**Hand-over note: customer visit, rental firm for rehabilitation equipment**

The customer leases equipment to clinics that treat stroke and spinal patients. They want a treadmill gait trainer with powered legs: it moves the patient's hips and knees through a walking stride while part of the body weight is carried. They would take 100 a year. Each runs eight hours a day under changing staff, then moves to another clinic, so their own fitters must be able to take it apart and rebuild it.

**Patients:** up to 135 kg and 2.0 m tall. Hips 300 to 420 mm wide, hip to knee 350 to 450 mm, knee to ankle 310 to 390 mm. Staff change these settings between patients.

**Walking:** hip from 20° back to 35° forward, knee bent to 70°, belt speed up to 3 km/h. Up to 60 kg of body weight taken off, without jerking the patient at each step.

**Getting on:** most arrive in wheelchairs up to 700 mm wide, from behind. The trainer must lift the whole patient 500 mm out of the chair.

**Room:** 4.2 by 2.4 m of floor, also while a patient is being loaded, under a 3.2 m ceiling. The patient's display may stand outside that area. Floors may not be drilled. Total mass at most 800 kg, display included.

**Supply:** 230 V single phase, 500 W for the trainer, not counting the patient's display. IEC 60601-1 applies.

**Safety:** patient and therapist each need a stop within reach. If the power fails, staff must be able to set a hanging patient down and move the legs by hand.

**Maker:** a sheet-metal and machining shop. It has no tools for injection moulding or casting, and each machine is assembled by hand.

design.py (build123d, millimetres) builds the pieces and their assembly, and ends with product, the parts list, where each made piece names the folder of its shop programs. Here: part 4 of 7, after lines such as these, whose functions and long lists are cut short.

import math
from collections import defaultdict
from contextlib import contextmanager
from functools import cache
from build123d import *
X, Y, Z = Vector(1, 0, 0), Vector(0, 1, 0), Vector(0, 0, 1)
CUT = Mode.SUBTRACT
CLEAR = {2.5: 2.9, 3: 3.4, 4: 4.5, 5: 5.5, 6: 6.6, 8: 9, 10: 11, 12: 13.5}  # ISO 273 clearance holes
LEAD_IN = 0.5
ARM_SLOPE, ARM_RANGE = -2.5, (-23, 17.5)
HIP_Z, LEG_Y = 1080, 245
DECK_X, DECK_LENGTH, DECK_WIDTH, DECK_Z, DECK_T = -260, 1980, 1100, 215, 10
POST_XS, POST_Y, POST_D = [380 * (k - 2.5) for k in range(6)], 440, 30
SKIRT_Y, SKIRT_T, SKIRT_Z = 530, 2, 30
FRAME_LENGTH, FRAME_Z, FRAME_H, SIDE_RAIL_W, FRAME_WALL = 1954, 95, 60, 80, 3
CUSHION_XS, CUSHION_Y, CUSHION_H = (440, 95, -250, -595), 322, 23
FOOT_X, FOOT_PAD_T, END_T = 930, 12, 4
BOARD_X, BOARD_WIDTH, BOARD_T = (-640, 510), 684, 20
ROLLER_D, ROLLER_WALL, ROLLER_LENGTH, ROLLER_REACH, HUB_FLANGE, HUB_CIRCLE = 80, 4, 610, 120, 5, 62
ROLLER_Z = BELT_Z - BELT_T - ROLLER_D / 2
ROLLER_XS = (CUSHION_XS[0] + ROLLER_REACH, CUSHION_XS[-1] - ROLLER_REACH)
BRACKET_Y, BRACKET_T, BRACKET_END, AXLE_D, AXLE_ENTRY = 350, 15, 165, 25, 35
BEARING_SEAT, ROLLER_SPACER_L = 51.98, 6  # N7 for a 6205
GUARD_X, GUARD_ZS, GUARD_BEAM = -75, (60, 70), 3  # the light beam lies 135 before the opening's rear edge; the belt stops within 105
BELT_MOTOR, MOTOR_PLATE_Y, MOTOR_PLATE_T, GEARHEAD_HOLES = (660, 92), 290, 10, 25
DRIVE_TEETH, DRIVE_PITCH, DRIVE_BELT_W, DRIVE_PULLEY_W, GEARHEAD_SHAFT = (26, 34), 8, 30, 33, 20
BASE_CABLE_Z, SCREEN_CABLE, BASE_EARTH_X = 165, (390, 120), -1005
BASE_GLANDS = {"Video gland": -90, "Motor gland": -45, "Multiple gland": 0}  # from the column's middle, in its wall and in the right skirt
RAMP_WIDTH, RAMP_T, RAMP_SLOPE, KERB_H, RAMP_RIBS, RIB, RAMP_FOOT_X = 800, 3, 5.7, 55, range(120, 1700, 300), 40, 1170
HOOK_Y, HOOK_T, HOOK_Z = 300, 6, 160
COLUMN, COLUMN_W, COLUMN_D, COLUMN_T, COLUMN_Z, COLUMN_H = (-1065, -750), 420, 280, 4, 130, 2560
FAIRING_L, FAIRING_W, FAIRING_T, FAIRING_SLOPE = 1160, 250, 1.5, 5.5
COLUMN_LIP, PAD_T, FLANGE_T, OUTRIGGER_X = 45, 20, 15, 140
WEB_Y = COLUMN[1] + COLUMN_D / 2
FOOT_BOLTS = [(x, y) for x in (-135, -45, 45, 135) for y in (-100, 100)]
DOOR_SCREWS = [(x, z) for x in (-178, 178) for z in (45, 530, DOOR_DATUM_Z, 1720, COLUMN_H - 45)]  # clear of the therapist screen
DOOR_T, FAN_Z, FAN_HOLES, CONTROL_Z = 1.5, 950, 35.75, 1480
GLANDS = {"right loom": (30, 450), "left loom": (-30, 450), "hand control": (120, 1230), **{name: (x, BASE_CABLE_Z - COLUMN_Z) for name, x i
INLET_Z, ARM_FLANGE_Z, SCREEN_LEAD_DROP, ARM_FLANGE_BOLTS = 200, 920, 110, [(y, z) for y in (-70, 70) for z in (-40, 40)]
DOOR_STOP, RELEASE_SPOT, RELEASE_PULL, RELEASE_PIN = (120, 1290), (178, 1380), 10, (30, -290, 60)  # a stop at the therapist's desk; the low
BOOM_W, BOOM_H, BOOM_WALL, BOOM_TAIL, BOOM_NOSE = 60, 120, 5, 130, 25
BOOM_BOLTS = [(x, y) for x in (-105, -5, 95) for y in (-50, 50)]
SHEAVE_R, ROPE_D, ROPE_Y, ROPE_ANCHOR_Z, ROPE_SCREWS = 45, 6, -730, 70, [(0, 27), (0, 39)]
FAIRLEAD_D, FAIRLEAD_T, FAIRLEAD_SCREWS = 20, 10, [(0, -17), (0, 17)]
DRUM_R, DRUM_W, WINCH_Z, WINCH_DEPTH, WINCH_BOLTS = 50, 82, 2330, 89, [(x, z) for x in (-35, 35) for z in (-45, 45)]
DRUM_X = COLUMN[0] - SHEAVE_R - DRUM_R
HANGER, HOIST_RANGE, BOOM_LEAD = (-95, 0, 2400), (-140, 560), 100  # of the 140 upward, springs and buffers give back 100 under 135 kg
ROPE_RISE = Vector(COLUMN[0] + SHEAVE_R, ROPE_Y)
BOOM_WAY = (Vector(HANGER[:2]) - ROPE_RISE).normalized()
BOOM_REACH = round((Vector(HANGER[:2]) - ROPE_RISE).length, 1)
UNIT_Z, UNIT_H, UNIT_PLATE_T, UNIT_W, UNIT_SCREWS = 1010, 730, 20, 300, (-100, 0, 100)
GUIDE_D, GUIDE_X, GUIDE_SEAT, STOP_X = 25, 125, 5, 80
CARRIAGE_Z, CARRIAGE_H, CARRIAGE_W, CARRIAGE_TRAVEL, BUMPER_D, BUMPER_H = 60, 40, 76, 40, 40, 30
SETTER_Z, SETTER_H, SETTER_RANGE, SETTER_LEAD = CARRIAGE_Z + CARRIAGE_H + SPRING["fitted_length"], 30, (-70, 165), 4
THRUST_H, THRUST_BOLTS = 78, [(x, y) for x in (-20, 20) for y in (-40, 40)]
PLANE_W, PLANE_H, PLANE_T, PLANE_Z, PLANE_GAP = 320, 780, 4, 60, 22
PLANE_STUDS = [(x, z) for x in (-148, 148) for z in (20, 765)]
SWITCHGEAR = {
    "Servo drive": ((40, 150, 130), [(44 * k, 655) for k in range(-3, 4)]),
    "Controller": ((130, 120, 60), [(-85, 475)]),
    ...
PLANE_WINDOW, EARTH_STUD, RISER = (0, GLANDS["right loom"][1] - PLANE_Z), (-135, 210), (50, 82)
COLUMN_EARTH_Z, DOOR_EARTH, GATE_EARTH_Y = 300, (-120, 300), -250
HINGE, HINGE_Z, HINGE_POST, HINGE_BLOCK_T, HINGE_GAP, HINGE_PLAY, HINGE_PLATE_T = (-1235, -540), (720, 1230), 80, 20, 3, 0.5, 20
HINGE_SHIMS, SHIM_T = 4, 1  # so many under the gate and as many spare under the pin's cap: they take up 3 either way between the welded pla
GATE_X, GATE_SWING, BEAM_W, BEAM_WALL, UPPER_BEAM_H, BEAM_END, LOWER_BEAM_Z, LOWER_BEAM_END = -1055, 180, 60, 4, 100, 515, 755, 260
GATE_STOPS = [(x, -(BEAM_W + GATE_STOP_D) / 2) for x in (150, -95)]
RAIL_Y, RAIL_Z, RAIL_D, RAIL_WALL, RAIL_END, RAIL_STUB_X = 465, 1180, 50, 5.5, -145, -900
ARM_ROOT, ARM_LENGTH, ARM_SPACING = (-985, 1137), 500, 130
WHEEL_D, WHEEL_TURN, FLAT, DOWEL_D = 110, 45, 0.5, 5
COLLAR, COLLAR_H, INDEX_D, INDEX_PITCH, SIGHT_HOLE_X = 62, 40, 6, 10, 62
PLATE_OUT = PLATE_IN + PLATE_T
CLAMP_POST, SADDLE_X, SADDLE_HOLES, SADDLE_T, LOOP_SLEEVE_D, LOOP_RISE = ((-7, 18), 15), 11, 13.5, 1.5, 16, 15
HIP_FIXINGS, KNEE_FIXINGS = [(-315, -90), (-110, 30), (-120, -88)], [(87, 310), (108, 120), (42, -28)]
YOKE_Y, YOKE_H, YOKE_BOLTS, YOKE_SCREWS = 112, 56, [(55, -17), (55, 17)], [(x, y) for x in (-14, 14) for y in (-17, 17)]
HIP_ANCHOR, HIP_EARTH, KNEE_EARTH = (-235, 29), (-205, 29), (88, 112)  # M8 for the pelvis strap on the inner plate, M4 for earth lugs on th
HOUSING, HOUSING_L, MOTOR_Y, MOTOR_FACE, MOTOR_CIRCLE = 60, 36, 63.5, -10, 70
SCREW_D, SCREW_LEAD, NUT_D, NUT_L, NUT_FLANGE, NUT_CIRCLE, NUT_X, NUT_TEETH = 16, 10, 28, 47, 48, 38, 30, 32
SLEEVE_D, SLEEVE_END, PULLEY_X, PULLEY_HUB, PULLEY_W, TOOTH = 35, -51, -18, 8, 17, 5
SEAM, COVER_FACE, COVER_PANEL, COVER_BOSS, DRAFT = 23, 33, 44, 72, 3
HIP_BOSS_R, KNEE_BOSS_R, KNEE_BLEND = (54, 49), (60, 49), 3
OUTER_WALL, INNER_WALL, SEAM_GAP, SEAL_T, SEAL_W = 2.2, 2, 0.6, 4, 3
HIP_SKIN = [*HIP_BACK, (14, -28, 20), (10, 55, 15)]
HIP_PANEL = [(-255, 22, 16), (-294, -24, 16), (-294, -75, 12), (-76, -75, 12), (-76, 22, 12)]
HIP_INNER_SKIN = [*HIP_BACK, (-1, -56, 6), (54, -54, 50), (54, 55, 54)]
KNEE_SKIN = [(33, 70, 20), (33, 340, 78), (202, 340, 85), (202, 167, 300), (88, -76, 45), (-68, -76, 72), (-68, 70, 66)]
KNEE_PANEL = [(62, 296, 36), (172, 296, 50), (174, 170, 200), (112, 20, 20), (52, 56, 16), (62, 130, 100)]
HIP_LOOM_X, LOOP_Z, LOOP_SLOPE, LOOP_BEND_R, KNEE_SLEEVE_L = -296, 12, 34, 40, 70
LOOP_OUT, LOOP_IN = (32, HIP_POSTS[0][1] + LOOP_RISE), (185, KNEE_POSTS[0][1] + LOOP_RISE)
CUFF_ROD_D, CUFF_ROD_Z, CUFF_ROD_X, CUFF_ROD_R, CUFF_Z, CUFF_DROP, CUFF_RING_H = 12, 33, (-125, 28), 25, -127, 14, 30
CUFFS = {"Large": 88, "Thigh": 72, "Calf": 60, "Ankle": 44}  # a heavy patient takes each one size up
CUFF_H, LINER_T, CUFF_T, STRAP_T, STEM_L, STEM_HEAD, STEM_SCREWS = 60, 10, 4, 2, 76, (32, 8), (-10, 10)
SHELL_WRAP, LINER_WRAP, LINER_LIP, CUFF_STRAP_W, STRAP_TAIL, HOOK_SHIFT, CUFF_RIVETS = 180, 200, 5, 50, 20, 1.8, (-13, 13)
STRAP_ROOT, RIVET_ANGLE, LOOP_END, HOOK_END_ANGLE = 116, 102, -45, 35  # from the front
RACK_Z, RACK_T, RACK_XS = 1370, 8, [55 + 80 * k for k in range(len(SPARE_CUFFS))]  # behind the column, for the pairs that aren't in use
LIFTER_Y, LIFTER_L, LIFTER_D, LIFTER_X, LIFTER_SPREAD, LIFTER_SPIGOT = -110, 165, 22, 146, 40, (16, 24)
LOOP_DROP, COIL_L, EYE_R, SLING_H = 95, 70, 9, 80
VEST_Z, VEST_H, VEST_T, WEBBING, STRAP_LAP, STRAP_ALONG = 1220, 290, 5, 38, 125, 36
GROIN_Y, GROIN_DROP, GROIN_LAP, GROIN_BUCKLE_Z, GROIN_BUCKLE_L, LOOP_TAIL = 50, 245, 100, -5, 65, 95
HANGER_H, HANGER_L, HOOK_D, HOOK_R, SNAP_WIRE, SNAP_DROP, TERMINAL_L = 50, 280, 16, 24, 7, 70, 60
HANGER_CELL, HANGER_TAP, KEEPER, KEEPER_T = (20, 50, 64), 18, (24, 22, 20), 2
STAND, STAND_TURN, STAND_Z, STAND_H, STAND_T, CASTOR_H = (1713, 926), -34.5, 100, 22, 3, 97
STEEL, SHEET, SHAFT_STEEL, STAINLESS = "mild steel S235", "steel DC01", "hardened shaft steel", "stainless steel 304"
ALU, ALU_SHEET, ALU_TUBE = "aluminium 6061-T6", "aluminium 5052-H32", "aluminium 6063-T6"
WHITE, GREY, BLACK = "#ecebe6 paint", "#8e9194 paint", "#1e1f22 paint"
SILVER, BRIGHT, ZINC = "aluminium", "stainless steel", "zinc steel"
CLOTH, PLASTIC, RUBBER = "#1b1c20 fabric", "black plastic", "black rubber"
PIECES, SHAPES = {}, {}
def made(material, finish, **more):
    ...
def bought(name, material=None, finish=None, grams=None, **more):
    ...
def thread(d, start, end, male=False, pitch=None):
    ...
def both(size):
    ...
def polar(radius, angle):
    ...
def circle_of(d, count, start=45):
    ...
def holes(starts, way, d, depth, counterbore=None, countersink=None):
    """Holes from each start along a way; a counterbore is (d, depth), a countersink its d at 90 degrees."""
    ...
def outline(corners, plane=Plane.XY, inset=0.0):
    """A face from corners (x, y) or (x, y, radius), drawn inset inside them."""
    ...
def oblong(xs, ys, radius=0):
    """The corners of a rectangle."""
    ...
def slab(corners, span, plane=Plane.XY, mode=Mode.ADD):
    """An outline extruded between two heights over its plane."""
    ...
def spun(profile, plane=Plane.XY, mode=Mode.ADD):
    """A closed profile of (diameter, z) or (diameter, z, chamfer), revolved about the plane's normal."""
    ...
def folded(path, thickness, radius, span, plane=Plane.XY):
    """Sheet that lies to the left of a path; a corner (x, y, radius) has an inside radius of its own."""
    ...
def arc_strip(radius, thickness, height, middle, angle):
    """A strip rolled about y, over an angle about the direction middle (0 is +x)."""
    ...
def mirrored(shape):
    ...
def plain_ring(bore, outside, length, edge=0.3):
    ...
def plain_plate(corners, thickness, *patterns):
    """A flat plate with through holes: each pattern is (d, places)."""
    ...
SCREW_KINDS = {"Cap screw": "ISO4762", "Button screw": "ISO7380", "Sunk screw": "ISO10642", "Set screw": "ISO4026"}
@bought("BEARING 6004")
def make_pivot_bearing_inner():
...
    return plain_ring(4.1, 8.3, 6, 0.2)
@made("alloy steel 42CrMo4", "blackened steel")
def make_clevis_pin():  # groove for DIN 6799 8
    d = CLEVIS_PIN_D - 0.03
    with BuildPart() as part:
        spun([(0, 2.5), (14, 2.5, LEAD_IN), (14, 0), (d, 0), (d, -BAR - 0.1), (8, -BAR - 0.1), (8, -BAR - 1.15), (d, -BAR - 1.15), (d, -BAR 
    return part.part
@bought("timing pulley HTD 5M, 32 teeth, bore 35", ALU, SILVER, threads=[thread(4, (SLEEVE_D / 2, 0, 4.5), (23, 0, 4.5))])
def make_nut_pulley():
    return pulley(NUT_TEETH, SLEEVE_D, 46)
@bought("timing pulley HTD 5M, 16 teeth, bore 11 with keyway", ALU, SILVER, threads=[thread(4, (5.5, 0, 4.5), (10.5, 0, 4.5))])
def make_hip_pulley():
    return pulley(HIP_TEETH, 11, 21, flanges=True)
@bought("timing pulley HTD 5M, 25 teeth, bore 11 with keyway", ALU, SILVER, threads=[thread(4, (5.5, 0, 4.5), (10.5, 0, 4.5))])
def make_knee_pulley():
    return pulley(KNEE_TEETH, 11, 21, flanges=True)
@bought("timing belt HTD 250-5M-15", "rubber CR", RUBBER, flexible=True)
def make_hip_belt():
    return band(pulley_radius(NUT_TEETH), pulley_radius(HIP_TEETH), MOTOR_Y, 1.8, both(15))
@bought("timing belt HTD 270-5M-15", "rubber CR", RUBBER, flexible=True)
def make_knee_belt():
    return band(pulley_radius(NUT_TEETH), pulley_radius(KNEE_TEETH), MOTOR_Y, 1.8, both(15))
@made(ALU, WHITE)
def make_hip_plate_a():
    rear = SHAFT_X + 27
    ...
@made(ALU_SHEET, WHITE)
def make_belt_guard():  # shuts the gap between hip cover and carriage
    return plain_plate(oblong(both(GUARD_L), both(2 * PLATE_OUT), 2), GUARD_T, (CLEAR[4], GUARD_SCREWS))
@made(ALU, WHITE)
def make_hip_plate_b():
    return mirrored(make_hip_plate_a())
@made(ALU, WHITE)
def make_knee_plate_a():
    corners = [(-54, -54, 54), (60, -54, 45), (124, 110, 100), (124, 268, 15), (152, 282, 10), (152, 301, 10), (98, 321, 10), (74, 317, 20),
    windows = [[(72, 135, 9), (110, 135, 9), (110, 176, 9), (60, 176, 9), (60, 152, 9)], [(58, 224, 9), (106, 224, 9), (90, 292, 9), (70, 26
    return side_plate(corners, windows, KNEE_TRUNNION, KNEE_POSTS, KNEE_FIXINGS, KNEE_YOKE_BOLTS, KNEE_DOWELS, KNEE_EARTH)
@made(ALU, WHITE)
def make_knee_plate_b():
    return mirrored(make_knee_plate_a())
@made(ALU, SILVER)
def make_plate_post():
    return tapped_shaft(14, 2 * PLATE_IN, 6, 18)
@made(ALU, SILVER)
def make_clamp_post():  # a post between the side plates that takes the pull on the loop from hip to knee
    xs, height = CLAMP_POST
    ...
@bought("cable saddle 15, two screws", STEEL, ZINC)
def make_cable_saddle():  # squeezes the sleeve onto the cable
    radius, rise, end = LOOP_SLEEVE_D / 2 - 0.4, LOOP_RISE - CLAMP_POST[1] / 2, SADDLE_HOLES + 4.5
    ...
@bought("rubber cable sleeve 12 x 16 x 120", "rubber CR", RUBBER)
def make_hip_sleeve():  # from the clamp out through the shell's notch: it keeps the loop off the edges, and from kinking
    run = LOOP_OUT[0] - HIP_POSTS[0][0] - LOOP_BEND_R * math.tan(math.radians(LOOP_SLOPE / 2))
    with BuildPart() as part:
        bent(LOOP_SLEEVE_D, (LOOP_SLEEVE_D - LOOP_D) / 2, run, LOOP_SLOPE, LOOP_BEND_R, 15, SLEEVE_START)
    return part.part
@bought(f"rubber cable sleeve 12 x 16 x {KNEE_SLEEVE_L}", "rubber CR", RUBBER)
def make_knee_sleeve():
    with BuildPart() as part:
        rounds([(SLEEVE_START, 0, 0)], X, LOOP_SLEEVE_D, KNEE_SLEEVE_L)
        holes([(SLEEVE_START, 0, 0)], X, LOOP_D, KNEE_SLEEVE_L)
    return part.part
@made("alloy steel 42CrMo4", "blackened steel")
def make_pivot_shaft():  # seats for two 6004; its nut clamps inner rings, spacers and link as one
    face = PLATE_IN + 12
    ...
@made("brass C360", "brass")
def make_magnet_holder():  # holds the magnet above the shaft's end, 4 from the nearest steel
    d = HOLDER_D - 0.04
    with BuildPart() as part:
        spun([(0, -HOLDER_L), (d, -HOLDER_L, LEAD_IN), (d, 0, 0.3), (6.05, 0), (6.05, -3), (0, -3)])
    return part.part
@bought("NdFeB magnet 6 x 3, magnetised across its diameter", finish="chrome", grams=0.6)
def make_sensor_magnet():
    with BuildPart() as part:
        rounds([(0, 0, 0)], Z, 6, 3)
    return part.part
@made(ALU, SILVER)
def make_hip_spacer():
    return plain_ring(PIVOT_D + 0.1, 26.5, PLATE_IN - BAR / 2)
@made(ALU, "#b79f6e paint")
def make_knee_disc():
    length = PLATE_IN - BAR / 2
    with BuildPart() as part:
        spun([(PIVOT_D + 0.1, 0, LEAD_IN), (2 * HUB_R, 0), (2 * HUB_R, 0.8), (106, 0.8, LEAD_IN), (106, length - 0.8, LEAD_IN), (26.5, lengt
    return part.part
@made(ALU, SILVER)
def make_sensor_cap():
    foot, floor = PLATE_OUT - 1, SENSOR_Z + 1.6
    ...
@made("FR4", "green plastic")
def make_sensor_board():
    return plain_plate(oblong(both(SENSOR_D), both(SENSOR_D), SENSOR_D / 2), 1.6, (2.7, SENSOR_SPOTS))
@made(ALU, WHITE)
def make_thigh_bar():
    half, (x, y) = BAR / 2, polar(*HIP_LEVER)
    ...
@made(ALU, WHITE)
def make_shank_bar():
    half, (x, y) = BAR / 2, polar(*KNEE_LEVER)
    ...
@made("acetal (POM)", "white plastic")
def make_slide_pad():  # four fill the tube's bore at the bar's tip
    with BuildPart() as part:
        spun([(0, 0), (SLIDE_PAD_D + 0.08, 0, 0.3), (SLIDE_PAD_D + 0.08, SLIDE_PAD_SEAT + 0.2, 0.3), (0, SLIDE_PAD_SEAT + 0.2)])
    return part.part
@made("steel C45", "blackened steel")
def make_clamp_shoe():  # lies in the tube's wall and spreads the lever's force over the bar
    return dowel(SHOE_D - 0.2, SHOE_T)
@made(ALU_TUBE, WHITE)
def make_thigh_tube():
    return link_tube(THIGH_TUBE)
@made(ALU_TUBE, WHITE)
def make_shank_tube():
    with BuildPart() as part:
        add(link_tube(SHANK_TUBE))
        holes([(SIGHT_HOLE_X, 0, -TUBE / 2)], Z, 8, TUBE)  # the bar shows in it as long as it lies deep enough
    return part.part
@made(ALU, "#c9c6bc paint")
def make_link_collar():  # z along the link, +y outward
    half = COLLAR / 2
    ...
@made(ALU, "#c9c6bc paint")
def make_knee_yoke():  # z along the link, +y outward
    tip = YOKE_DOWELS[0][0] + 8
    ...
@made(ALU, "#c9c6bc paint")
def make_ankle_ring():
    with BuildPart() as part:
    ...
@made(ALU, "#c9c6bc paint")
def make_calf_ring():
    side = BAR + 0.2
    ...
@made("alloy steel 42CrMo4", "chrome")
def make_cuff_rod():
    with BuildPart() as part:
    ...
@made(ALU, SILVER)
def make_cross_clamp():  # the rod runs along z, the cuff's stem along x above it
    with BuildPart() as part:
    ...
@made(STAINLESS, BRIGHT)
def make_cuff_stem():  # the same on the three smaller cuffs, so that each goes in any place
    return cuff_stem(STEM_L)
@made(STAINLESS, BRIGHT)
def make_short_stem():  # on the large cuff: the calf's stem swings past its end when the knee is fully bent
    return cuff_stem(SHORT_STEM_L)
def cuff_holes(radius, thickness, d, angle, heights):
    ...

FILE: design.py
def cuff_liner(size):
    """It stands over all the shell's edges, and covers the straps' roots and the rivets."""
    with BuildPart() as part:
        arc_strip(CUFFS[size], LINER_T, CUFF_H + 2 * LINER_LIP, 180, LINER_WRAP)
        window = math.degrees(12 / CUFFS[size])  # for the screws' heads
        revolve(outline(oblong((1, 2 * CUFFS[size]), both(STEM_HEAD[0])), Plane.XY.rotated((0, 180 - window / 2, 0))), Axis.Y, window, mode=CUT)
    return part.part


def cuff_shell(size):
    radius = CUFFS[size] + LINER_T
    with BuildPart() as part:
        arc_strip(radius, CUFF_T, CUFF_H, 180, SHELL_WRAP)
        cuff_holes(radius, CUFF_T, CLEAR[5], 180, STEM_SCREWS)
        for angle in (RIVET_ANGLE, -RIVET_ANGLE):
            cuff_holes(radius, CUFF_T, 4.2, angle, CUFF_RIVETS)
    return part.part


def cuff_strap(size):
    """Loop tape, riveted at one end only; the other laps 80 degrees of the hook strap and ends in a free tail."""
    radius = CUFFS[size] + LINER_T - STRAP_T
    with BuildPart() as part:
        arc_strip(radius, STRAP_T, CUFF_STRAP_W, (STRAP_ROOT + LOOP_END) / 2, STRAP_ROOT - LOOP_END)
        slab(oblong((radius, radius + STRAP_T), both(CUFF_STRAP_W)), (0, STRAP_TAIL), Plane.XY.rotated((0, LOOP_END, 0)))
        cuff_holes(radius, STRAP_T, 4.2, RIVET_ANGLE, CUFF_RIVETS)
    return part.part


def hook_strap(size):
    """Hook tape, riveted to the shell's other side; its centre lies further back, so that it passes under the loop tape."""
    radius = round(CUFFS[size] + LINER_T - STRAP_T + HOOK_SHIFT * math.cos(math.radians(STRAP_ROOT)) - 0.05, 1)
    ahead, across = polar(radius + STRAP_T / 2, -RIVET_ANGLE)
    with BuildPart() as part:
        arc_strip(radius, STRAP_T, CUFF_STRAP_W, (HOOK_END_ANGLE - STRAP_ROOT) / 2, HOOK_END_ANGLE + STRAP_ROOT)
        cuff_holes(radius, STRAP_T, 4.2, math.degrees(math.atan2(across, ahead + HOOK_SHIFT)), CUFF_RIVETS)
    return part.part


@made(STEEL, WHITE)
def make_cuff_rack():
    return plain_plate([(0, -30), (RACK_XS[-1] + 20, -20, 15), (RACK_XS[-1] + 20, 20, 15), (0, 30)], RACK_T, (CUFF_ROD_D + 2.5, [(x, 0) for x in RACK_XS]))


@made(ALU_SHEET, "#34363c paint")
def make_large_cuff():
    return cuff_shell("Large")


@made("foam", CLOTH)
def make_large_liner():
    return cuff_liner("Large")


@made("fabric", CLOTH)
def make_large_strap():
    return cuff_strap("Large")


@made("fabric", CLOTH)
def make_large_hook_strap():
    return hook_strap("Large")


@made(ALU_SHEET, "#34363c paint")
def make_thigh_cuff():
    return cuff_shell("Thigh")


@made("foam", CLOTH)
def make_thigh_liner():
    return cuff_liner("Thigh")


@made("fabric", CLOTH)
def make_thigh_strap():
    return cuff_strap("Thigh")


@made("fabric", CLOTH)
def make_thigh_hook_strap():
    return hook_strap("Thigh")


@made(ALU_SHEET, "#34363c paint")
def make_calf_cuff():
    return cuff_shell("Calf")


@made("foam", CLOTH)
def make_calf_liner():
    return cuff_liner("Calf")


@made("fabric", CLOTH)
def make_calf_strap():
    return cuff_strap("Calf")


@made("fabric", CLOTH)
def make_calf_hook_strap():
    return hook_strap("Calf")


@made(ALU_SHEET, "#34363c paint")
def make_ankle_cuff():
    return cuff_shell("Ankle")


@made("foam", CLOTH)
def make_ankle_liner():
    return cuff_liner("Ankle")


@made("fabric", CLOTH)
def make_ankle_strap():
    return cuff_strap("Ankle")


@made("fabric", CLOTH)
def make_ankle_hook_strap():
    return hook_strap("Ankle")


RIVET_GRIP = CUFF_T + STRAP_T + 0.4


@bought("blind rivet 4 x 12, large head 12, with back-up washer", STAINLESS, BRIGHT, set=True)
def make_cuff_rivet():
    """As set: the washer lies on z = 0, and the flat head on the strap."""
    with BuildPart() as part:
        spun([(0, 2.6), (5.5, 2.6, 0.8), (5.5, 0.8), (12, 0.8), (12, 0), (4, 0), (4, -RIVET_GRIP), (12, -RIVET_GRIP), (12, -RIVET_GRIP - 0.4), (5, -RIVET_GRIP - 1.2), (0, -RIVET_GRIP - 1.2)])
    return part.part


@made(STAINLESS, BRIGHT)
def make_lifter_arm():  # a cross pin in its spigot takes the springs' torque
    d, length = LIFTER_SPIGOT[0] - 0.1, LIFTER_SPIGOT[1]
    with BuildPart() as part:
        spun([(0, -length), (d, -length, 1), (d, 0), (LIFTER_D, 0, LEAD_IN), (LIFTER_D, LIFTER_L, 1.5), (6, LIFTER_L), (6, LIFTER_X), (0, LIFTER_X)])
        holes([(-LIFTER_D / 2, 0, -length / 2)], X, DOWEL_D + 0.1, LIFTER_D)
        holes([(-LIFTER_D / 2, 0, LIFTER_X)], X, CUFF_ROD_D + 0.2, LIFTER_D)
    return part.part


LIFTER_ROD_L = LIFTER_D / 2 - CUFF_Z + LIFTER_SPREAD + 13  # the two rods pass 15 apart at the narrowest width


@made(STAINLESS, BRIGHT)
def make_lifter_rod():
    with BuildPart() as part:
        spun([(0, 0), (CUFF_ROD_D, 0, 1), (CUFF_ROD_D, LIFTER_ROD_L, LEAD_IN), (6, LIFTER_ROD_L), (6, LIFTER_ROD_L - 16), (0, LIFTER_ROD_L - 16)])
    return part.part


@made("fabric", CLOTH)
def make_lifter_strap():  # hook and loop, which sets the springs' pull
    x = CUFF_ROD_D / 2 + STRAP_T
    with BuildPart() as part:
        folded([(x, -LOOP_DROP - 10), (x, x), (-x, x), (-x, -LOOP_DROP - 10)], STRAP_T, CUFF_ROD_D / 2, both(25))
        holes([(-x, -LOOP_DROP, 0)], X, 8, 2 * x)
    return part.part


@bought("extension spring 1.6 x 16 x 70 with crossed hooks, 0.45 N/mm, 12 N initial tension", "stainless spring steel 301", BRIGHT, 35)
def make_lifter_spring():
    """Its upper hook is centred on the origin."""
    low = -2 * EYE_R - COIL_L + 2
    with BuildPart() as part:
        waves = [(16 - 1.4 * (k % 2), -EYE_R - COIL_L * k / 40 + 1) for k in range(41)]
        spun([(0, 1 - EYE_R), *waves, (0, 1 - EYE_R - COIL_L)], Plane.XZ.rotated((180, 0, 0)))
        with Locations(Plane((0, 0, 0), x_dir=-Y, z_dir=Z), Plane((0, low, 0), x_dir=Y, z_dir=X)):
            Torus(EYE_R, 0.8, major_angle=290, align=None)
    return part.part


@made("fabric", CLOTH)
def make_toe_sling():
    x = LIFTER_SPREAD + STRAP_T / 2
    with BuildPart() as part:
        folded([(-x, 9), (-x, -SLING_H), (x, -SLING_H), (x, 9)], STRAP_T, 25, both(50))
        holes([(-x, 0, 0)], X, 6, 2 * x)
    return part.part


# ---------------------------------------------------------------- covers: z = 0 is the seam

INNER_DEPTH = SEAM + PLATE_OUT + INNER_WALL
STUD_H = SEAM + COVER_FACE - OUTER_WALL - PLATE_OUT


def mound(corners, span, edge, inset, skirt=0, draft=DRAFT):
    """A drafted body with a rounded top edge; inset gives the room inside it, which runs on by skirt."""
    lean = math.tan(math.radians(draft))
    with BuildPart() as part:
        loft([outline(corners, Plane.XY.offset(z), inset + (z - span[0]) * lean) for z in (span[0] - skirt, span[1] - inset)], ruled=True)
        fillet(part.faces().sort_by(Axis.Z)[-1].edges(), edge - inset)
    return part.part


def outer_skin(corners, panel, boss_r, blend, inset=0, skirt=0):
    """The face, its raised panel and the round boss over the pivot."""
    lean = (boss_r[0] - boss_r[1]) / COVER_BOSS
    boss = [(0, -skirt), (boss_r[0] - inset + lean * skirt, -skirt), (boss_r[1] - inset + lean * inset, COVER_BOSS - inset, 6 - inset), (0, COVER_BOSS - inset)]
    with BuildPart() as part:
        add(mound(corners, (0, COVER_FACE), 7, inset, skirt))
        add(mound(panel, (COVER_FACE - 7, COVER_PANEL), 5, inset, draft=12))
        revolve(outline(boss, Plane.XZ), Axis.Z)
        if blend:
            face = min(part.faces().filter_by(Plane.XY), key=lambda face: abs(face.center().Z - COVER_FACE + inset))
            fillet([edge for wire in face.inner_wires() for edge in wire.edges()], blend + inset)
    return part.part


def inner_skin(corners, inset=0, skirt=0):
    return mound(corners, (0, INNER_DEPTH), 7, inset, skirt)


def notch_at(spot, width, run_out=0):
    return oblong((spot[0] - 18, spot[0] + 18 + run_out), (spot[1] - width / 2, spot[1] + width / 2 + run_out))


LOOP_NOTCH = SEAM - LOOP_Z + LOOP_SLEEVE_D / 2 + 1
PLATE_NOTCH, COLLAR_NOTCH, COLLAR_ROOM = oblong((-360, -250), (-104, 43)), oblong((-100, 10), (-135, -80)), COLLAR / 2 + 4  # the shortest thigh's collar swings into the hip's underside
COVERS = {  # skin, wall, notches as (outline, depth from the seam), screw holes as (d, places)
    "hip outer": (lambda *inside: outer_skin(HIP_SKIN, HIP_PANEL, HIP_BOSS_R, 0, *inside), OUTER_WALL,
                  [(PLATE_NOTCH, PLATE_OUT + 1 - SEAM), (COLLAR_NOTCH, COLLAR_ROOM - SEAM)], [(CLEAR[6], [(0, 0)]), (CLEAR[5], HIP_FIXINGS[:1])]),
    "knee outer": (lambda *inside: outer_skin(KNEE_SKIN, KNEE_PANEL, KNEE_BOSS_R, KNEE_BLEND, *inside), OUTER_WALL, [], [(CLEAR[6], [(0, 0)]), (CLEAR[5], KNEE_FIXINGS[:1])]),
    "hip inner": (lambda *inside: inner_skin(HIP_INNER_SKIN, *inside), INNER_WALL,
                  [(PLATE_NOTCH, SEAM + PLATE_OUT), (oblong((-122, 75), (-135, -12)), SEAM + COLLAR_ROOM), (notch_at(LOOP_OUT, LOOP_SLEEVE_D + 10, 15), LOOP_NOTCH),
                   (oblong((HIP_LOOM_X - 16, HIP_LOOM_X + 12), (-135, -100)), SEAM + 25)], [(CLEAR[5], HIP_FIXINGS), (21, [HIP_ANCHOR])]),
    "knee inner": (lambda *inside: inner_skin(KNEE_SKIN, *inside), INNER_WALL,
                   [(oblong((-90, 48), (-95, 82)), SEAM + 34), (oblong((15, 48), (70, YOKE_Y + YOKE_H / 2 + 3)), SEAM + 34), (notch_at(LOOP_IN, LOOP_SLEEVE_D + 2), LOOP_NOTCH)],
                   [(CLEAR[5], KNEE_FIXINGS)]),
}


def cover(kind, seal=0):
    """Vacuum-formed ABS; the notches and holes are routed."""
    skin, wall, notches, patterns = COVERS[kind]
    with BuildPart() as part:
        add(skin())
        add(skin(wall, 1), mode=CUT)
        split(bisect_by=Plane.XY.offset(SEAM_GAP / 2 + seal))
        for corners, depth in notches:
            slab(corners, (-1, depth), mode=CUT)
        for d, places in patterns:
            holes(places, Z, d, 100)
    return part.part


@made("ABS", WHITE)
def make_right_hip_cover():
    return cover("hip outer")


@made("ABS", WHITE)
def make_left_hip_cover():
    return mirrored(make_right_hip_cover())


@made("ABS", WHITE)
def make_right_knee_cover():
    return cover("knee outer", SEAL_T)


@made("ABS", WHITE)
def make_left_knee_cover():
    return mirrored(make_right_knee_cover())


@made("ABS", WHITE)
def make_left_hip_shell():
    return cover("hip inner")


@made("ABS", WHITE)
def make_right_hip_shell():
    return mirrored(make_left_hip_shell())


@made("ABS", WHITE)
def make_left_knee_shell():
    return cover("knee inner")


@made("ABS", WHITE)
def make_right_knee_shell():
    return mirrored(make_left_knee_shell())


@made("rubber NBR", RUBBER)
def make_knee_seal():  # the black strip in the knee cover's seam
    with BuildPart() as part:
        slab(KNEE_SKIN, (0, SEAL_T))
        extrude(outline(KNEE_SKIN, inset=SEAL_W), SEAL_T, dir=Z, mode=CUT)
    return part.part


@bought("rubber washer 6 x 14 x 1", "rubber EPDM", RUBBER)
def make_boss_washer():
    return plain_ring(6.2, 14, 1, 0.1)


@bought("rubber washer 5 x 10 x 1", "rubber EPDM", RUBBER)
def make_cover_washer():
    return plain_ring(5.2, 10, 1, 0.1)


@bought("spacer bolt M5 x 8, male and female", "brass C360", "brass", threads=[thread(5, (0, 0, 0), (0, 0, -8), True), thread(5, (0, 0, STUD_H), (0, 0, 1))])
def make_cover_stud():
    return spacer_bolt(5, 10, STUD_H, 8)


# ---------------------------------------------------------------- places, bodies, joins and order

PLACES, BODIES, JOINS, JOINTS, STOPS, LOOPS, COUPLES, DRIVES, SPRINGS = defaultdict(list), defaultdict(list), [], [], [], [], [], [], []
STEPS, NAMED, FRAMES = [[]], {}, {}
WORLD = Location()


def at(origin, z=Z, x=None):
    z = Vector(z)
    return Plane(Vector(origin), x_dir=x if x is not None else (Y if abs(z.X) > 0.9 else X), z_dir=z).location


def point(frame, spot=(0, 0, 0)):
    return [round(value, 3) for value in (frame * Pos(Vector(spot))).position]


def way(frame, direction=Z):
    return [round(value, 6) + 0.0 for value in (frame * Pos(direction)).position - frame.position]


def copy_of(name, place, body):
    PLACES[name].append(place)
    BODIES[body].append(f"{name}-{len(PLACES[name])}")
    return BODIES[body][-1]


def fit(name, places, body="base", come=Z, travel=60, **step):
    """Copies of a piece, each coming from a direction in its own frame; those that come the same way share a step."""
    single, ways = isinstance(places, Location), defaultdict(list)
    copies = [copy_of(name, place, body) for place in ([places] if single else places)]
    for copy, place in zip(copies, [places] if single else places):
        ways[tuple(way(place, come))].append(copy)
    for direction, names in ways.items():
        STEPS[-1].append({"put": names, **(step or {"from": list(direction), "travel": travel})})
    return copies[0] if single else copies


def unit(*parts, come=Z, travel=60):
    """The parts (name, place, body) of one bought unit, in one step."""
    copies = [copy_of(*part) for part in parts]
    STEPS[-1].append({"put": copies, "from": way(parts[0][1], come), "travel": travel})
    return copies


def bearing(name, place, inner, outer, come=Z, travel=40):
    return unit((f"{name} inner", place, inner), (f"{name} outer", place, outer), come=come, travel=travel)

def screws(kind, d, length, places, body="base", finish="blackened steel", **step):
    name = f"{kind} M{d}x{length}"
    PIECES.setdefault(name, {"bought": f"{SCREW_KINDS[kind]} M{d}x{length}", "finish": finish})
    return fit(name, places, body, travel=length + 5, **step)


def spots(frame, places, z=0, sense=1):
    """Places on a face of a frame, looking along +z or -z."""
    return [frame * at((*spot[:2], z), sense * Z) for spot in places]


def join(kind, firsts, seconds):
    listing = lambda copies: [copies] if isinstance(copies, str) else copies
    JOINS.extend([a, b, kind] for a in listing(firsts) for b in listing(seconds))


def pairs(kind, firsts, seconds):
    JOINS.extend([a, b, kind] for a, b in zip(firsts, seconds))


def joint(name, kind, on, moves, frame, spot=(0, 0, 0), axis=Z, **more):
    JOINTS.append({"name": name, "type": kind, "on": on, "moves": moves, "at": point(frame, spot), "axis": way(frame, axis), **more})


def locked(fasteners, others):
    """Thread-locking compound."""
    join("glue", fasteners, others)


def stops(name, *ends):
    STOPS.extend({"joint": name, "at": value, "between": [a, b]} for value, a, b in ends)


@contextmanager
def group(name, direction=(0, 0, 1), travel=100, **step):
    """What is fitted inside is built aside, then put in as one."""
    STEPS.append([])
    yield
    steps = STEPS.pop()
    STEPS[-1] += [{"group": name, "steps": steps}, {"put": [f"@{name}"], **(step or {"from": list(direction), "travel": travel})}]


SIDES = {"right": -1, "left": 1}
SIDE_VIEW = (-Y, X)  # x forward, y up, z to the patient's right
COLUMN_AT = at((*COLUMN, COLUMN_Z))
WEB_AT = at((COLUMN[0], WEB_Y, COLUMN_Z), *SIDE_VIEW)
PLANE_AT = WEB_AT * Pos(0, PLANE_Z, COLUMN_T + PLANE_GAP)
CONTROL_AT = WEB_AT * at((GLANDS["hand control"][0], CONTROL_Z, 0), -Z, -X)
INLET_AT = COLUMN_AT * at((-COLUMN_W / 2, 0, INLET_Z), -X, -Y)
CORD_AT = INLET_AT * Pos(0, -12, 3)
RACK_AT = COLUMN_AT * at((-COLUMN_W / 2, 0, RACK_Z), x=-X)
DOOR_AT = WEB_AT * Pos(0, 0, COLUMN_D)
COLUMN_EARTH_AT = COLUMN_AT * at((COLUMN_T - COLUMN_W / 2, 0, COLUMN_EARTH_Z), X)
DOOR_EARTH_AT = DOOR_AT * at((*DOOR_EARTH, 0), -Z, -X)
GATE_EARTH_AT = at((GATE_X, GATE_EARTH_Y, LOWER_BEAM_Z + BEAM_W / 2))
BASE_EARTH_AT = at((BASE_EARTH_X, -POST_Y, FRAME_Z), x=Y)
SKIRT_EARTH_AT = at((BASE_EARTH_X, SKIRT_T - SKIRT_Y, BASE_CABLE_Z), Y, -Z)
CONSOLE_STOP_AT, RELEASE_AT = DOOR_AT * Pos(*DOOR_STOP, DOOR_T), WEB_AT * at((*RELEASE_SPOT, 0), -Z, Y)
UNIT_AT = at((COLUMN[0], ROPE_Y, UNIT_Z))
WINCH_AT = at((DRUM_X, WEB_Y - COLUMN_T, WINCH_Z), *SIDE_VIEW)
RELEASE_PIN_AT = WINCH_AT * at(RELEASE_PIN, -Y)
BOOM_AT = at((ROPE_RISE.X, ROPE_RISE.Y, COLUMN_TOP), x=BOOM_WAY)
ROPE_OUT = [*HANGER[:2], BOOM_Z - BOOM_H / 2]
ROOT_AT = at((ARM_ROOT[0], 0, ARM_ROOT[1]), *SIDE_VIEW)
ARMS = {"upper arm": ROOT_AT * Rot(0, 0, ARM_SLOPE), "lower arm": ROOT_AT * Pos(0, -ARM_SPACING) * Rot(0, 0, ARM_SLOPE)}
PELVIS_AT = at((0, 0, HIP_Z), *SIDE_VIEW)
STAND_AT = Pos(*STAND, STAND_Z) * Rot(0, 0, STAND_TURN)
RAMP_AT = at((RAMP_TOP[0], 0, RAMP_TOP[1])) * Rot(0, 0, 180) * Rot(0, RAMP_SLOPE, 0)


def build_base():
    rails = fit("Side rail", [at((DECK_X, y, FRAME_MID)) for y in both(2 * POST_Y)])
    column_xs = [COLUMN[0] + x for x in both(2 * OUTRIGGER_X)]
    members = fit("Cross member", [at((x, 0, FRAME_MID), x=Y) for x in (*CUSHION_XS, *column_xs)], travel=70)
    outriggers = fit("Outrigger", [at((x, -POST_Y - SIDE_RAIL_W / 2, FRAME_MID), x=-Y) for x in column_xs], travel=70)
    under = FRAME_Z - FRAME_H - FOOT_PAD_T
    feet = [at((DECK_X + x, y, 0)) for y in both(2 * POST_Y) for x in both(2 * FOOT_X)] + [at((x, 40 - POST_Y - SIDE_RAIL_W / 2 - OUTRIGGER_L, 0), x=Y) for x in column_xs]
    join("weld", rails, members)
    join("weld", rails[0], outriggers)
    pairs("weld", fit("Foot pad", [foot * Pos(0, 0, under) for foot in feet], come=-Z), [rails[0], rails[0], rails[1], rails[1], *outriggers])
    join("weld", fit("Column pad", at((*COLUMN, FRAME_Z))), outriggers)
    for rail, y in zip(rails, both(2 * POST_Y)):
        join("weld", fit("Deck post", [at((DECK_X + x, y, FRAME_Z)) for x in POST_XS]), rail)
    for member, x in zip(members, CUSHION_XS):
        join("weld", fit("Cushion post", [at((x, y, FRAME_Z)) for y in both(2 * CUSHION_Y)]), member)
    ends = {"front": (members[0], CUSHION_XS[0], 1), "rear": (members[3], CUSHION_XS[-1], -1)}
    for member, x, sense in ends.values():
        join("weld", fit("Roller bracket", [at((x, y, FRAME_Z), -sense * Y, sense * X) for y in both(2 * BRACKET_Y + BRACKET_T)], come=Y, travel=100), member)
    tray = fit("Drive tray", at((0, 0, BELT_MOTOR[1] - 48 - SKIRT_T)), come=-Z)
    join("weld", tray, [*rails, members[0]])
    motor_plate = fit("Motor plate", at((BELT_MOTOR[0], MOTOR_PLATE_Y + MOTOR_PLATE_T, BELT_MOTOR[1]), *SIDE_VIEW), come=X)
    front = fit("Front plate", at((DECK_X + FRAME_LENGTH / 2, 0, 0), X))
    NAMED["rear plate"] = fit("Rear plate", at((DECK_X - FRAME_LENGTH / 2 - END_T, 0, 0), X), come=-Z)
    join("weld", [front, NAMED["rear plate"]], rails)
    join("weld", motor_plate, [members[0], front])
    with group("feet", (0, 0, -1), 60):
        fit("Levelling foot", feet)
        fit("Foot nut", [foot * Pos(0, 0, under - 6) for foot in feet])
    fit("Small gland", at((DECK_X + FRAME_LENGTH / 2 + END_T, *SCREEN_CABLE), X), travel=15)
    tapped_lug(BASE_EARTH_AT)

    cushions = [(x, y) for x in CUSHION_XS for y in both(2 * CUSHION_Y)]
    fit("Cushion", spots(WORLD, cushions, BOARD_Z - CUSHION_H))
    for side in SIDES.values():
        guard = at((CUSHION_XS[-1] - GUARD_X, side * (BRACKET_Y + BRACKET_T), FRAME_Z), side * Y, -side * X)
        fit("Light guard", guard, travel=20)
        screws("Cap screw", 4, 20, spots(guard, [(0, z) for z in GUARD_ZS], 12))
    motor_at = at((BELT_MOTOR[0], MOTOR_PLATE_Y, BELT_MOTOR[1]), Y, -X)
    motor = unit(("Belt motor", motor_at, "base"), ("Belt motor shaft", motor_at * Rot(0, 0, 90), "belt rotor"), come=-Z)
    screws("Cap screw", 6, 20, spots(motor_at, GEARHEAD_SPOTS, MOTOR_PLATE_T))
    pulley_at = motor_at * Pos(0, 0, HUB_FACE - PULLEY_HUB - MOTOR_PLATE_Y) * Rot(0, 0, 90)
    small = fit("Belt motor pulley", pulley_at, "belt rotor", travel=40)
    screws("Set screw", 4, 5, pulley_at * at((GEARHEAD_SHAFT / 2 + 5, 0, 4.5), X), "belt rotor")
    tubes = []
    for (end, (_, x, sense)), axis_x in zip(ends.items(), ROLLER_XS):
        body, frame = f"{end} roller", at((axis_x, 0, ROLLER_Z), Y, X)
        hubs = [frame * at((0, 0, side * HUB_FACE), side * Z) for side in (-1, 1)]
        with group(body, path=[[-sense * AXLE_ENTRY, 0, 0], [0, 0, 150]]):
            tubes.append(fit("Roller tube", frame, body))
            housings = fit("Roller hub", hubs, body)
            join("weld", housings, tubes[-1])
            pairs("press", [bearing("Large bearing", hub * Pos(0, 0, -15), "base", body)[1] for hub in hubs], housings)
            fit("Roller axle", frame, come=-Z, travel=760)
            fit("Roller spacer", hubs, travel=70)
            collars_at = [frame * at((0, 0, side * (HUB_FACE + ROLLER_SPACER_L)), side * Z, -Y) for side in (-1, 1)]
            fit("Shaft collar", collars_at)
            screws("Set screw", 6, 8, [place * at((20.5, 0, 8), X) for place in collars_at])
            if end == "front":
                large = fit("Roller pulley", hubs[1], body, travel=70)
                screws("Cap screw", 4, 25, spots(hubs[1], circle_of(HUB_CIRCLE, 4), 17), body)
        if end == "front":
            lean = Vector(axis_x - BELT_MOTOR[0], 0, ROLLER_Z - BELT_MOTOR[1])
            belt = fit("Roller belt", at((BELT_MOTOR[0], HUB_FACE + DRIVE_PULLEY_W / 2, BELT_MOTOR[1]), Y, lean), in_place="wound")  # endless: it drops in with the roller
        screws("Cap screw", 8, 55, [at((x + sense * BRACKET_END, y, ROLLER_Z), sense * X) for y in both(2 * BRACKET_Y + BRACKET_T)])
        joint("belt" if end == "front" else body, "hinge", "base", body, frame, axis=-Z)
    NAMED["board"] = fit("Running board", at((0, 0, BOARD_Z)))
    screws("Sunk screw", 8, 30, spots(WORLD, cushions, BOARD_Z + BOARD_T))
    running = fit("Running belt", at((ROLLER_XS[1], 0, ROLLER_Z), *SIDE_VIEW), in_place="threaded")  # endless: rollers and board are slid through it
    joint("belt rotor", "hinge", "base", "belt rotor", motor_at, axis=-Z)
    COUPLES.append({"follows": "belt rotor", "drive": "belt", "between": [small, large], "belt": belt})
    COUPLES.append({"follows": "rear roller", "drive": "belt", "between": tubes[::-1], "belt": running})
    DRIVES.append({"joint": "belt", "by": motor, "rated": 19, "peak": 57, "speed": 1400})  # 475 N and 3.5 km/h

    fit("Left skirt", at((DECK_X, POST_Y, POST_TOP)), travel=200)
    with group("right skirt", travel=200):
        fit("Right skirt", at((DECK_X, -POST_Y, POST_TOP), x=-X))
        for name, x in BASE_GLANDS.items():
            gland_at = at((COLUMN[0] + x, -SKIRT_Y, BASE_CABLE_Z), -Y)
            fit(name, gland_at, travel=20)
            fit("Gland nut", gland_at * at((0, 0, -SKIRT_T), -Z), travel=20)
        earth_lug(SKIRT_EARTH_AT, SKIRT_T, 10)
    fit("Deck plate", at((DECK_X, 0, DECK_Z - DECK_T)))
    screws("Sunk screw", 10, 30, spots(WORLD, [(DECK_X + x, y) for x in POST_XS for y in both(2 * POST_Y)], DECK_Z))
    with group("ramp", path=[[0, 0, 11], [-60, 0, 0]]):
        ramp = fit("Ramp", RAMP_AT)
        join("weld", fit("Ramp rib", [RAMP_AT * at((x, 0, -RAMP_T - RIB / 2), x=Y) for x in RAMP_RIBS], come=-Z, travel=200), ramp)
        hooks = fit("Ramp hook", [at((RAMP_TOP[0], y + HOOK_T / 2, RAMP_TOP[1]), *SIDE_VIEW) for y in both(2 * HOOK_Y)], come=-Y, travel=200)
        props = fit("Ramp foot", [at((RAMP_TOP[0] - RAMP_FOOT_X, y + HOOK_T / 2, 0), *SIDE_VIEW) for y in both(2 * HOOK_Y)], come=-Y, travel=200)
        join("weld", hooks + props, ramp)
        join("glue", fit("Ramp mat", RAMP_AT), ramp)
    join("rests", hooks, NAMED["rear plate"])


def sheave(name, on, frame, come, travel, width):
    unit(("Sheave", frame, name), ("Sheave hub", frame, on), come=come, travel=travel)
    screws("Cap screw", 12, 5 * math.ceil((width + 14) / 5), frame * Pos(0, 0, width / 2), on)
    fit("Axle nut", frame * at((0, 0, -width / 2), -Z), on, travel=25)
    joint(name, "hinge", on, name, frame)


def earth_lug(frame, wall, length):
    """On a wall's inner face, with a screw and nut of its own."""
    screws("Button screw", 4, length, frame * at((0, 0, -wall), -Z))
    fit("Earth lug", frame, travel=20)
    fit("Earth nut", frame * Pos(0, 0, 1.5), travel=20)


def tapped_lug(frame, body="base"):
    """On a bare spot round a tapped hole of its own."""
    fit("Earth lug", frame, body, travel=20)
    screws("Button screw", 4, 8, frame * Pos(0, 0, 1.5), body)


def build_column():
    with group("column"):
        column = NAMED["column"] = fit("Column", COLUMN_AT)
        join("weld", fit("Column foot", COLUMN_AT * Pos(0, 0, -FLANGE_T), come=-Z), column)
        join("weld", fit("Column head", COLUMN_AT * Pos(0, 0, COLUMN_H)), column)
        tip_at = COLUMN_AT * at((COLUMN_W / 2, 0, FAIRING_L), X, -Z)
        join("weld", fit("Column fairing", tip_at * Rot(0, -FAIRING_SLOPE, 0) * Pos(0, 0, FAIRING_T)), column)
        lower = fit("Lower hinge plate", at((*HINGE, HINGE_ENDS[0])), come=Y)
        stub = fit("Rail stub", at((RAIL_STUB_X, WEB_Y, RAIL_STUB_Z), x=Y), come=X)
        upper = fit("Upper hinge plate", at((*HINGE, HINGE_ENDS[1] - HINGE_PLATE_T)))
        NAMED["rack"] = fit("Cuff rack", RACK_AT, come=X)
        join("weld", [lower, upper, stub, NAMED["rack"]], column)
        NAMED["right rail"] = fit("Right handrail", at((0, -RAIL_Y, RAIL_Z)), come=X, travel=100)
        join("weld", [upper, NAMED["right rail"]], stub)
        NAMED["gate stops"] = fit("Gate stop", spots(at((*HINGE, HINGE_ENDS[0])), GATE_STOPS, HINGE_PLATE_T))
        join("weld", NAMED["gate stops"], lower)
    screws("Cap screw", 12, 30, spots(COLUMN_AT, FOOT_BOLTS))
    join("press", fit("Boom plug", at((RAIL_STUB_X, WEB_Y + RAIL_STUB_L, RAIL_STUB_Z), Y, X), travel=25), stub)
    sleeve_at = at((RAIL_STUB_X, RAIL_WALL + 2 - RAIL_Y - RAIL_D / 2, RAIL_Z), -Y)
    join("press", fit("Rail sleeve", sleeve_at, path=[[0, 22, 0], [-60, 0, 0]]), NAMED["right rail"])
    join("press", fit("Rail plug", at((RAIL_STARTS["right"], -RAIL_Y, RAIL_Z), -X), travel=25), NAMED["right rail"])
    join("snap", fit("Grommet", at((RAIL_STUB_X, WEB_Y - COLUMN_T, RAIL_Z), -Y), travel=15), column)
    earth_lug(COLUMN_EARTH_AT, COLUMN_T, 12)
    for name, entry in (("Gland", "right loom"), ("Gland", "left loom"), ("Multiple gland", "hand control"), *zip(BASE_GLANDS, BASE_GLANDS)):
        fit(name, WEB_AT * at(GLANDS[entry], -Z), travel=20)
    unit(("Release sleeve", RELEASE_AT, "base"), ("Release handle", RELEASE_AT, "release handle"))
    joint("release handle", "slide", "base", "release handle", RELEASE_AT, range=[0, RELEASE_PULL])
    inlet = fit("Mains inlet", INLET_AT)
    fit("Small gland", COLUMN_AT * at((-COLUMN_W / 2, 0, ARM_FLANGE_Z - SCREEN_LEAD_DROP), -X), travel=15)
    screws("Button screw", 4, 8, spots(INLET_AT, [(x, 0) for x in both(42)], 3))
    join("press", fit("Cord plug", CORD_AT, travel=30), inlet)
    fit("Plane post", spots(PLANE_AT, PLANE_STUDS, -PLANE_GAP), travel=300)
    screws("Button screw", 6, 12, spots(PLANE_AT, PLANE_STUDS, -PLANE_GAP - COLUMN_T, -1))
    with group("switchgear", (0, -1, 0), 300):
        fit("Back plane", PLANE_AT)
        for name, (_, places) in SWITCHGEAR.items():
            fit(name, spots(PLANE_AT, places, PLANE_T), travel=150)
            screws("Button screw", 4, 8, spots(PLANE_AT, gear_screws(name), PLANE_T + 2))
        fit("Earth lug", spots(PLANE_AT, [EARTH_STUD], PLANE_T))
        screws("Button screw", 4, 8, spots(PLANE_AT, [EARTH_STUD], PLANE_T + 1.5))
    screws("Button screw", 6, 12, spots(PLANE_AT, PLANE_STUDS, PLANE_T))

    guides, posts, top = [(x, 0) for x in both(2 * GUIDE_X)], [(x, 0) for x in both(2 * STOP_X)], UNIT_H + UNIT_PLATE_T
    with group("spring unit", (0, -1, 0), 300):
        fit("Unit foot", UNIT_AT * Pos(0, 0, -UNIT_PLATE_T))
        fit("Spring guide", spots(UNIT_AT, guides, -GUIDE_SEAT))
        rests = fit("Carriage stop", spots(UNIT_AT, posts))
        screws("Cap screw", 10, 35, spots(UNIT_AT, guides + posts, -UNIT_PLATE_T, -1))
        with group("spring carriage", travel=UNIT_H):
            carriage = fit("Spring carriage", UNIT_AT * Pos(0, 0, CARRIAGE_Z), "spring carriage")
            join("press", fit("Guide bush", spots(UNIT_AT, guides, CARRIAGE_Z), "spring carriage", -Z), carriage)
            sheave("carriage sheave", "spring carriage", UNIT_AT * at((0, 0, CARRIAGE_Z + CARRIAGE_H / 2), *SIDE_VIEW), Y, 80, CARRIAGE_W)
        limit = CARRIAGE_Z + CARRIAGE_H + CARRIAGE_TRAVEL
        buffers = fit("Carriage buffer", spots(UNIT_AT, posts, limit))
        pairs("press", buffers, rests)
        fit("Stop washer", spots(UNIT_AT, posts, limit + BUMPER_H))
        screws("Cap screw", 8, 20, spots(UNIT_AT, posts, limit + BUMPER_H + 5))
        springs = fit("Support spring", spots(UNIT_AT, guides, CARRIAGE_Z + CARRIAGE_H), "spring carriage", travel=UNIT_H)
        with group("setting plate", travel=UNIT_H):
            setter = fit("Setting plate", UNIT_AT * Pos(0, 0, SETTER_Z), "setting plate")
            join("press", fit("Guide bush", spots(UNIT_AT, guides, SETTER_Z), "setting plate", -Z), setter)
            ball = unit(("Setting nut", UNIT_AT * Pos(0, 0, SETTER_Z + SETTER_H), "setting plate"), ("Setting screw", UNIT_AT * Pos(0, 0, top), "setting screw"), travel=250)
            screws("Cap screw", 4, 20, spots(UNIT_AT, circle_of(NUT_CIRCLE, 4), SETTER_Z + SETTER_H + 10), "setting plate")
            tail = fit("Tail washer", UNIT_AT * at((0, 0, top + SETTING_TAIL), -Z), "setting screw")
            locked(screws("Cap screw", 6, 12, UNIT_AT * at((0, 0, top + SETTING_TAIL - 3), -Z), "setting screw"), ball[1])
        collars_at = [place * Rot(0, 0, -90) for place in spots(UNIT_AT, guides, SETTER_Z + SETTER_H - SETTER_RANGE[0])]
        collars = fit("Shaft collar", collars_at, travel=70)
        screws("Set screw", 6, 8, [place * at((20.5, 0, 8), X) for place in collars_at])
        fit("Unit head", UNIT_AT * Pos(0, 0, UNIT_H), travel=80)
        screws("Cap screw", 10, 35, spots(UNIT_AT, guides, top))
        for z in (0, 10):
            bearing("Thrust bearing", UNIT_AT * Pos(0, 0, top + z), "setting screw", "base", travel=60)
        fit("Thrust housing", UNIT_AT * Pos(0, 0, top))
        screws("Cap screw", 6, 25, spots(UNIT_AT, THRUST_BOLTS, top + 12))
        locked(fit("Thrust nut", UNIT_AT * Pos(0, 0, top + 20), "setting screw", travel=70), ball[1])
        fit("Coupling", UNIT_AT * Pos(0, 0, top + 32), "setting screw")
        motor_at = FRAMES["setting motor"] = UNIT_AT * at((0, 0, top + THRUST_H), -Z, -X)
        motor = unit(("Setting motor", motor_at, "base"), ("Setting rotor", motor_at * Rot(0, 0, 180), "setting screw"), come=-Z)
        screws("Cap screw", 5, 16, spots(motor_at, circle_of(MOTOR_CIRCLE, 4), -7, -1))
        for z, radius in ((7, 5), (23, 5.5)):
            screws("Set screw", 4, 5, UNIT_AT * at((0, -radius - 5, top + 32 + z), -Y), "setting screw")
    screws("Button screw", 8, 20, spots(WEB_AT, [(x, UNIT_Z - COLUMN_Z + z) for x in UNIT_SCREWS for z in (-UNIT_PLATE_T / 2, UNIT_H + UNIT_PLATE_T / 2)], sense=-1))
    joint("bounce", "slide", "base", "spring carriage", UNIT_AT, (0, 0, CARRIAGE_Z), range=[0, CARRIAGE_TRAVEL], holds_by="load")
    stops("bounce", (0, carriage, rests[0]), (CARRIAGE_TRAVEL, carriage, buffers[0]))
    joint("unloading", "slide", "base", "setting plate", UNIT_AT, (0, 0, SETTER_Z), -Z, range=list(SETTER_RANGE))
    stops("unloading", (SETTER_RANGE[0], setter, collars[0]), (SETTER_RANGE[1], ball[0], tail))
    joint("setting screw", "hinge", "base", "setting screw", UNIT_AT, (0, 0, top))
    COUPLES.append({"follows": "setting screw", "drive": "unloading", "ratio": 360 / SETTER_LEAD, "between": ball[::-1], "unit": True})
    DRIVES.append({"joint": "unloading", "by": motor, "rated": 1750, "peak": 5000, "speed": 40, "brake": True})
    for spring, guide in zip(springs, guides):
        SPRINGS.append({"copy": spring, "from": ["spring carriage", point(UNIT_AT, (*guide, CARRIAGE_Z + CARRIAGE_H))], "to": ["setting plate", point(UNIT_AT, (*guide, SETTER_Z))]})

    with group("winch", (0, -1, 0), 300):
        *winch, _ = unit(("Winch", WINCH_AT, "base"), ("Winch shaft", WINCH_AT, "drum"), ("Winch release", RELEASE_PIN_AT * Pos(0, 0, -25), "brake release"))
        drum = fit("Drum", WINCH_AT * Pos(0, 0, WINCH_DEPTH), "drum", travel=100)
        fit("Pin cap", WINCH_AT * Pos(0, 0, WINCH_DEPTH + DRUM_W), "drum")
        screws("Button screw", 8, 20, WINCH_AT * Pos(0, 0, WINCH_DEPTH + DRUM_W + 4), "drum")
        locked(screws("Set screw", 6, 8, spots(WINCH_AT, ROPE_SCREWS, WINCH_DEPTH + ROPE_ANCHOR_Z + ROPE_D / 2 + 8), "drum"), drum)
    screws("Button screw", 8, 16, spots(WINCH_AT, WINCH_BOLTS, -COLUMN_T, -1))
    joint("drum", "hinge", "base", "drum", WINCH_AT, axis=-Z, range=[round(math.degrees(value / DRUM_R), 1) for value in HOIST_RANGE], after={"gate": GATE_SWING})
    COUPLES.append({"follows": "hoist", "drive": "drum", "ratio": math.radians(DRUM_R), "drum": drum})
    joint("brake release", "slide", "base", "brake release", RELEASE_PIN_AT, range=[0, RELEASE_PULL])
    COUPLES.append({"follows": "brake release", "drive": "release handle", "ratio": 1, "cable": True})
    DRIVES.append({"joint": "drum", "by": winch, "rated": 100, "peak": 200, "speed": 35, "brake": True})
    with group("boom"):
        beam = BOOM_AT * Pos(0, 0, BOOM_Z - COLUMN_TOP)
        flange = fit("Boom flange", BOOM_AT)
        boom = fit("Boom", beam)
        join("weld", flange, boom)
        fit("Grommet", spots(beam, [(BOOM_LEAD, 0), (BOOM_REACH - BOOM_LEAD, 0)], 0.5 - BOOM_H / 2, -1), travel=30)
        fairlead_at = beam * at((BOOM_REACH, 0, -BOOM_H / 2), -Z)
        fit("Fairlead", fairlead_at, travel=20)
        screws("Button screw", 4, 16, spots(fairlead_at, FAIRLEAD_SCREWS, FAIRLEAD_T))
        sheave("root sheave", "base", beam * at((SHEAVE_R, 0, 0), *SIDE_VIEW), -X, 230, BOOM_W)
        sheave("tip sheave", "base", beam * at((BOOM_REACH - SHEAVE_R, 0, 0), *SIDE_VIEW), X, 140, BOOM_W)
        join("press", fit("Boom plug", [beam * at((12 - BOOM_TAIL, 0, 0), -X), beam * at((BOOM_REACH + BOOM_NOSE, 0, 0), X)]), boom)
    screws("Cap screw", 12, 30, spots(BOOM_AT, BOOM_BOLTS, FLANGE_T))
    with group("hand control", (0, 1, 0), 40):
        control = fit("Hand control", CONTROL_AT)
        magnet = fit("Holding magnet", CONTROL_AT, come=-Z, travel=20)
    join("glue", magnet, control)
    join("magnet", magnet, column)


def build_door():
    with group("door", path=[[0, -32, 0], [450, 0, 0]]):
        fit("Column door", DOOR_AT)
        fit("Fan", DOOR_AT * at((0, FAN_Z, 0), -Z))
        screws("Button screw", 4, 10, spots(DOOR_AT, [(x, FAN_Z + y) for x in both(2 * FAN_HOLES) for y in both(2 * FAN_HOLES)], DOOR_T))
        earth_lug(DOOR_EARTH_AT, DOOR_T, 10)
        unit(("Console stop", CONSOLE_STOP_AT, "base"), ("Console button", CONSOLE_STOP_AT * Pos(0, 0, 12), "console button"))
        fit("Panel nut", CONSOLE_STOP_AT * at((0, 0, -DOOR_T), -Z), travel=40)
    joint("console button", "slide", "base", "console button", CONSOLE_STOP_AT, axis=-Z, range=[0, 4])
    screws("Button screw", 4, 8, spots(DOOR_AT, DOOR_SCREWS, DOOR_T))


CELL_TOP = HANGER_H / 2 + HANGER_CELL[2]


def build_harness():
    frame, body, vest_at = at(HANGER), "hanger", at((*HANGER[:2], VEST_Z))
    arms_at = [at((*HANGER[:2], HOOK_HEIGHT), x=side * X) for side in (-1, 1)]
    with group("hanger", (1, 0, 0), 100):
        bar = NAMED["hanger bar"] = fit("Hanger bar", frame * at((0, 0, 0), x=Y), body)
        arms = fit("Hanger arm", arms_at, body, -Z, 100)
        join("weld", [*arms, fit("Hanger boss", frame * Pos(0, 0, -HANGER_H / 2), body)], bar)
        join("press", fit("Hanger plug", [frame * at((0, side * HANGER_L / 2, 0), side * Y) for side in (-1, 1)], body, travel=25), bar)
        cell = fit("Hanger cell", frame * Pos(0, 0, HANGER_H / 2), body)
        locked(screws("Cap screw", 12, 65, frame * at((0, 0, -HANGER_H / 2), -Z), body), cell)
        with group("rope end", travel=25):
            terminal = fit("Rope terminal", frame * Pos(0, 0, CELL_TOP), body)
            fit("Terminal nut", frame * Pos(0, 0, CELL_TOP), body, -Z, 25)
        locked(terminal, cell)
        straps = []
        for arm_at, arm in zip(arms_at, arms):
            for end in HANGER_ENDS:
                end_at = arm_at * at(end.origin, end.z_dir, Z.cross(end.z_dir))
                hook_at = end_at * Pos(0, 0, -(HOOK_END - HOOK_AT).length)
                hook, strap_at = fit("Snap hook", hook_at, body, travel=30), hook_at * at((0, -SNAP_DROP, 0), -X, Z)
                fit("Hook keeper", end_at, body, Y, 40)
                locked(screws("Button screw", 8, 16, end_at * Pos(0, 0, KEEPER_T), body), arm)
                straps.append(fit("Suspension strap", strap_at, body, in_place="threaded"))
                join("linked", hook, arm)
                join("rests", straps[-1], hook)  # its loop is clipped in
                join("clamp", fit("Strap adjuster", strap_at, body, -Y, 800), straps[-1])
        with group("harness", (0, 0, -1), 200):
            vest = fit("Vest", vest_at, body)
            for plane in BUCKLES:
                tails, _ = unit(("Buckle webbing", vest_at * plane.location, body), ("Buckle", vest_at * plane.location, body))
                join("sew", tails, vest)
            for plane in SIDE_TABS:
                socket = fit("Buckle socket", vest_at * plane.location, body, X)
                tab = fit("Buckle tab", vest_at * plane.location, body, in_place="threaded")
                join("rests", socket, tab)  # it hangs by its bar in the sewn loop
                join("sew", tab, vest)
            for plane in GROIN_TABS:
                loop_at = vest_at * plane.location * Pos(0, GROIN_BUCKLE_L) * Rot(180, 0, 0)
                clasp = fit("Groin buckle", loop_at, body, X)
                ends = [fit(name, place, body, in_place="threaded") for name, place in (("Buckle tab", vest_at * plane.location), ("Groin strap", loop_at))]
                join("rests", clasp, ends[0])  # it hangs by its upper bar in the sewn loop
                join("sew", ends, vest)
                join("clamp", fit("Strap adjuster", loop_at, body, -Y, 40), ends[1])
        join("sew", straps, vest)
    JOINTS.append({"name": "hoist", "type": "cord", "on": "base", "moves": body, "at": ROPE_OUT, "axis": [0, 0, -1], "range": list(HOIST_RANGE)})


def pin_ends(frame, half, body):
    """A cap and a screw on each end of a pin."""
    for side in (-1, 1):
        fit("Pin cap", frame * at((0, 0, side * half), side * Z), body, travel=20)
        screws("Button screw", 8, 20, frame * at((0, 0, side * (half + 4)), side * Z), body)


def shim_pack(frame):
    for k in range(HINGE_SHIMS):
        fit("Hinge shim", frame * Pos(0, 0, k * SHIM_T), travel=10)
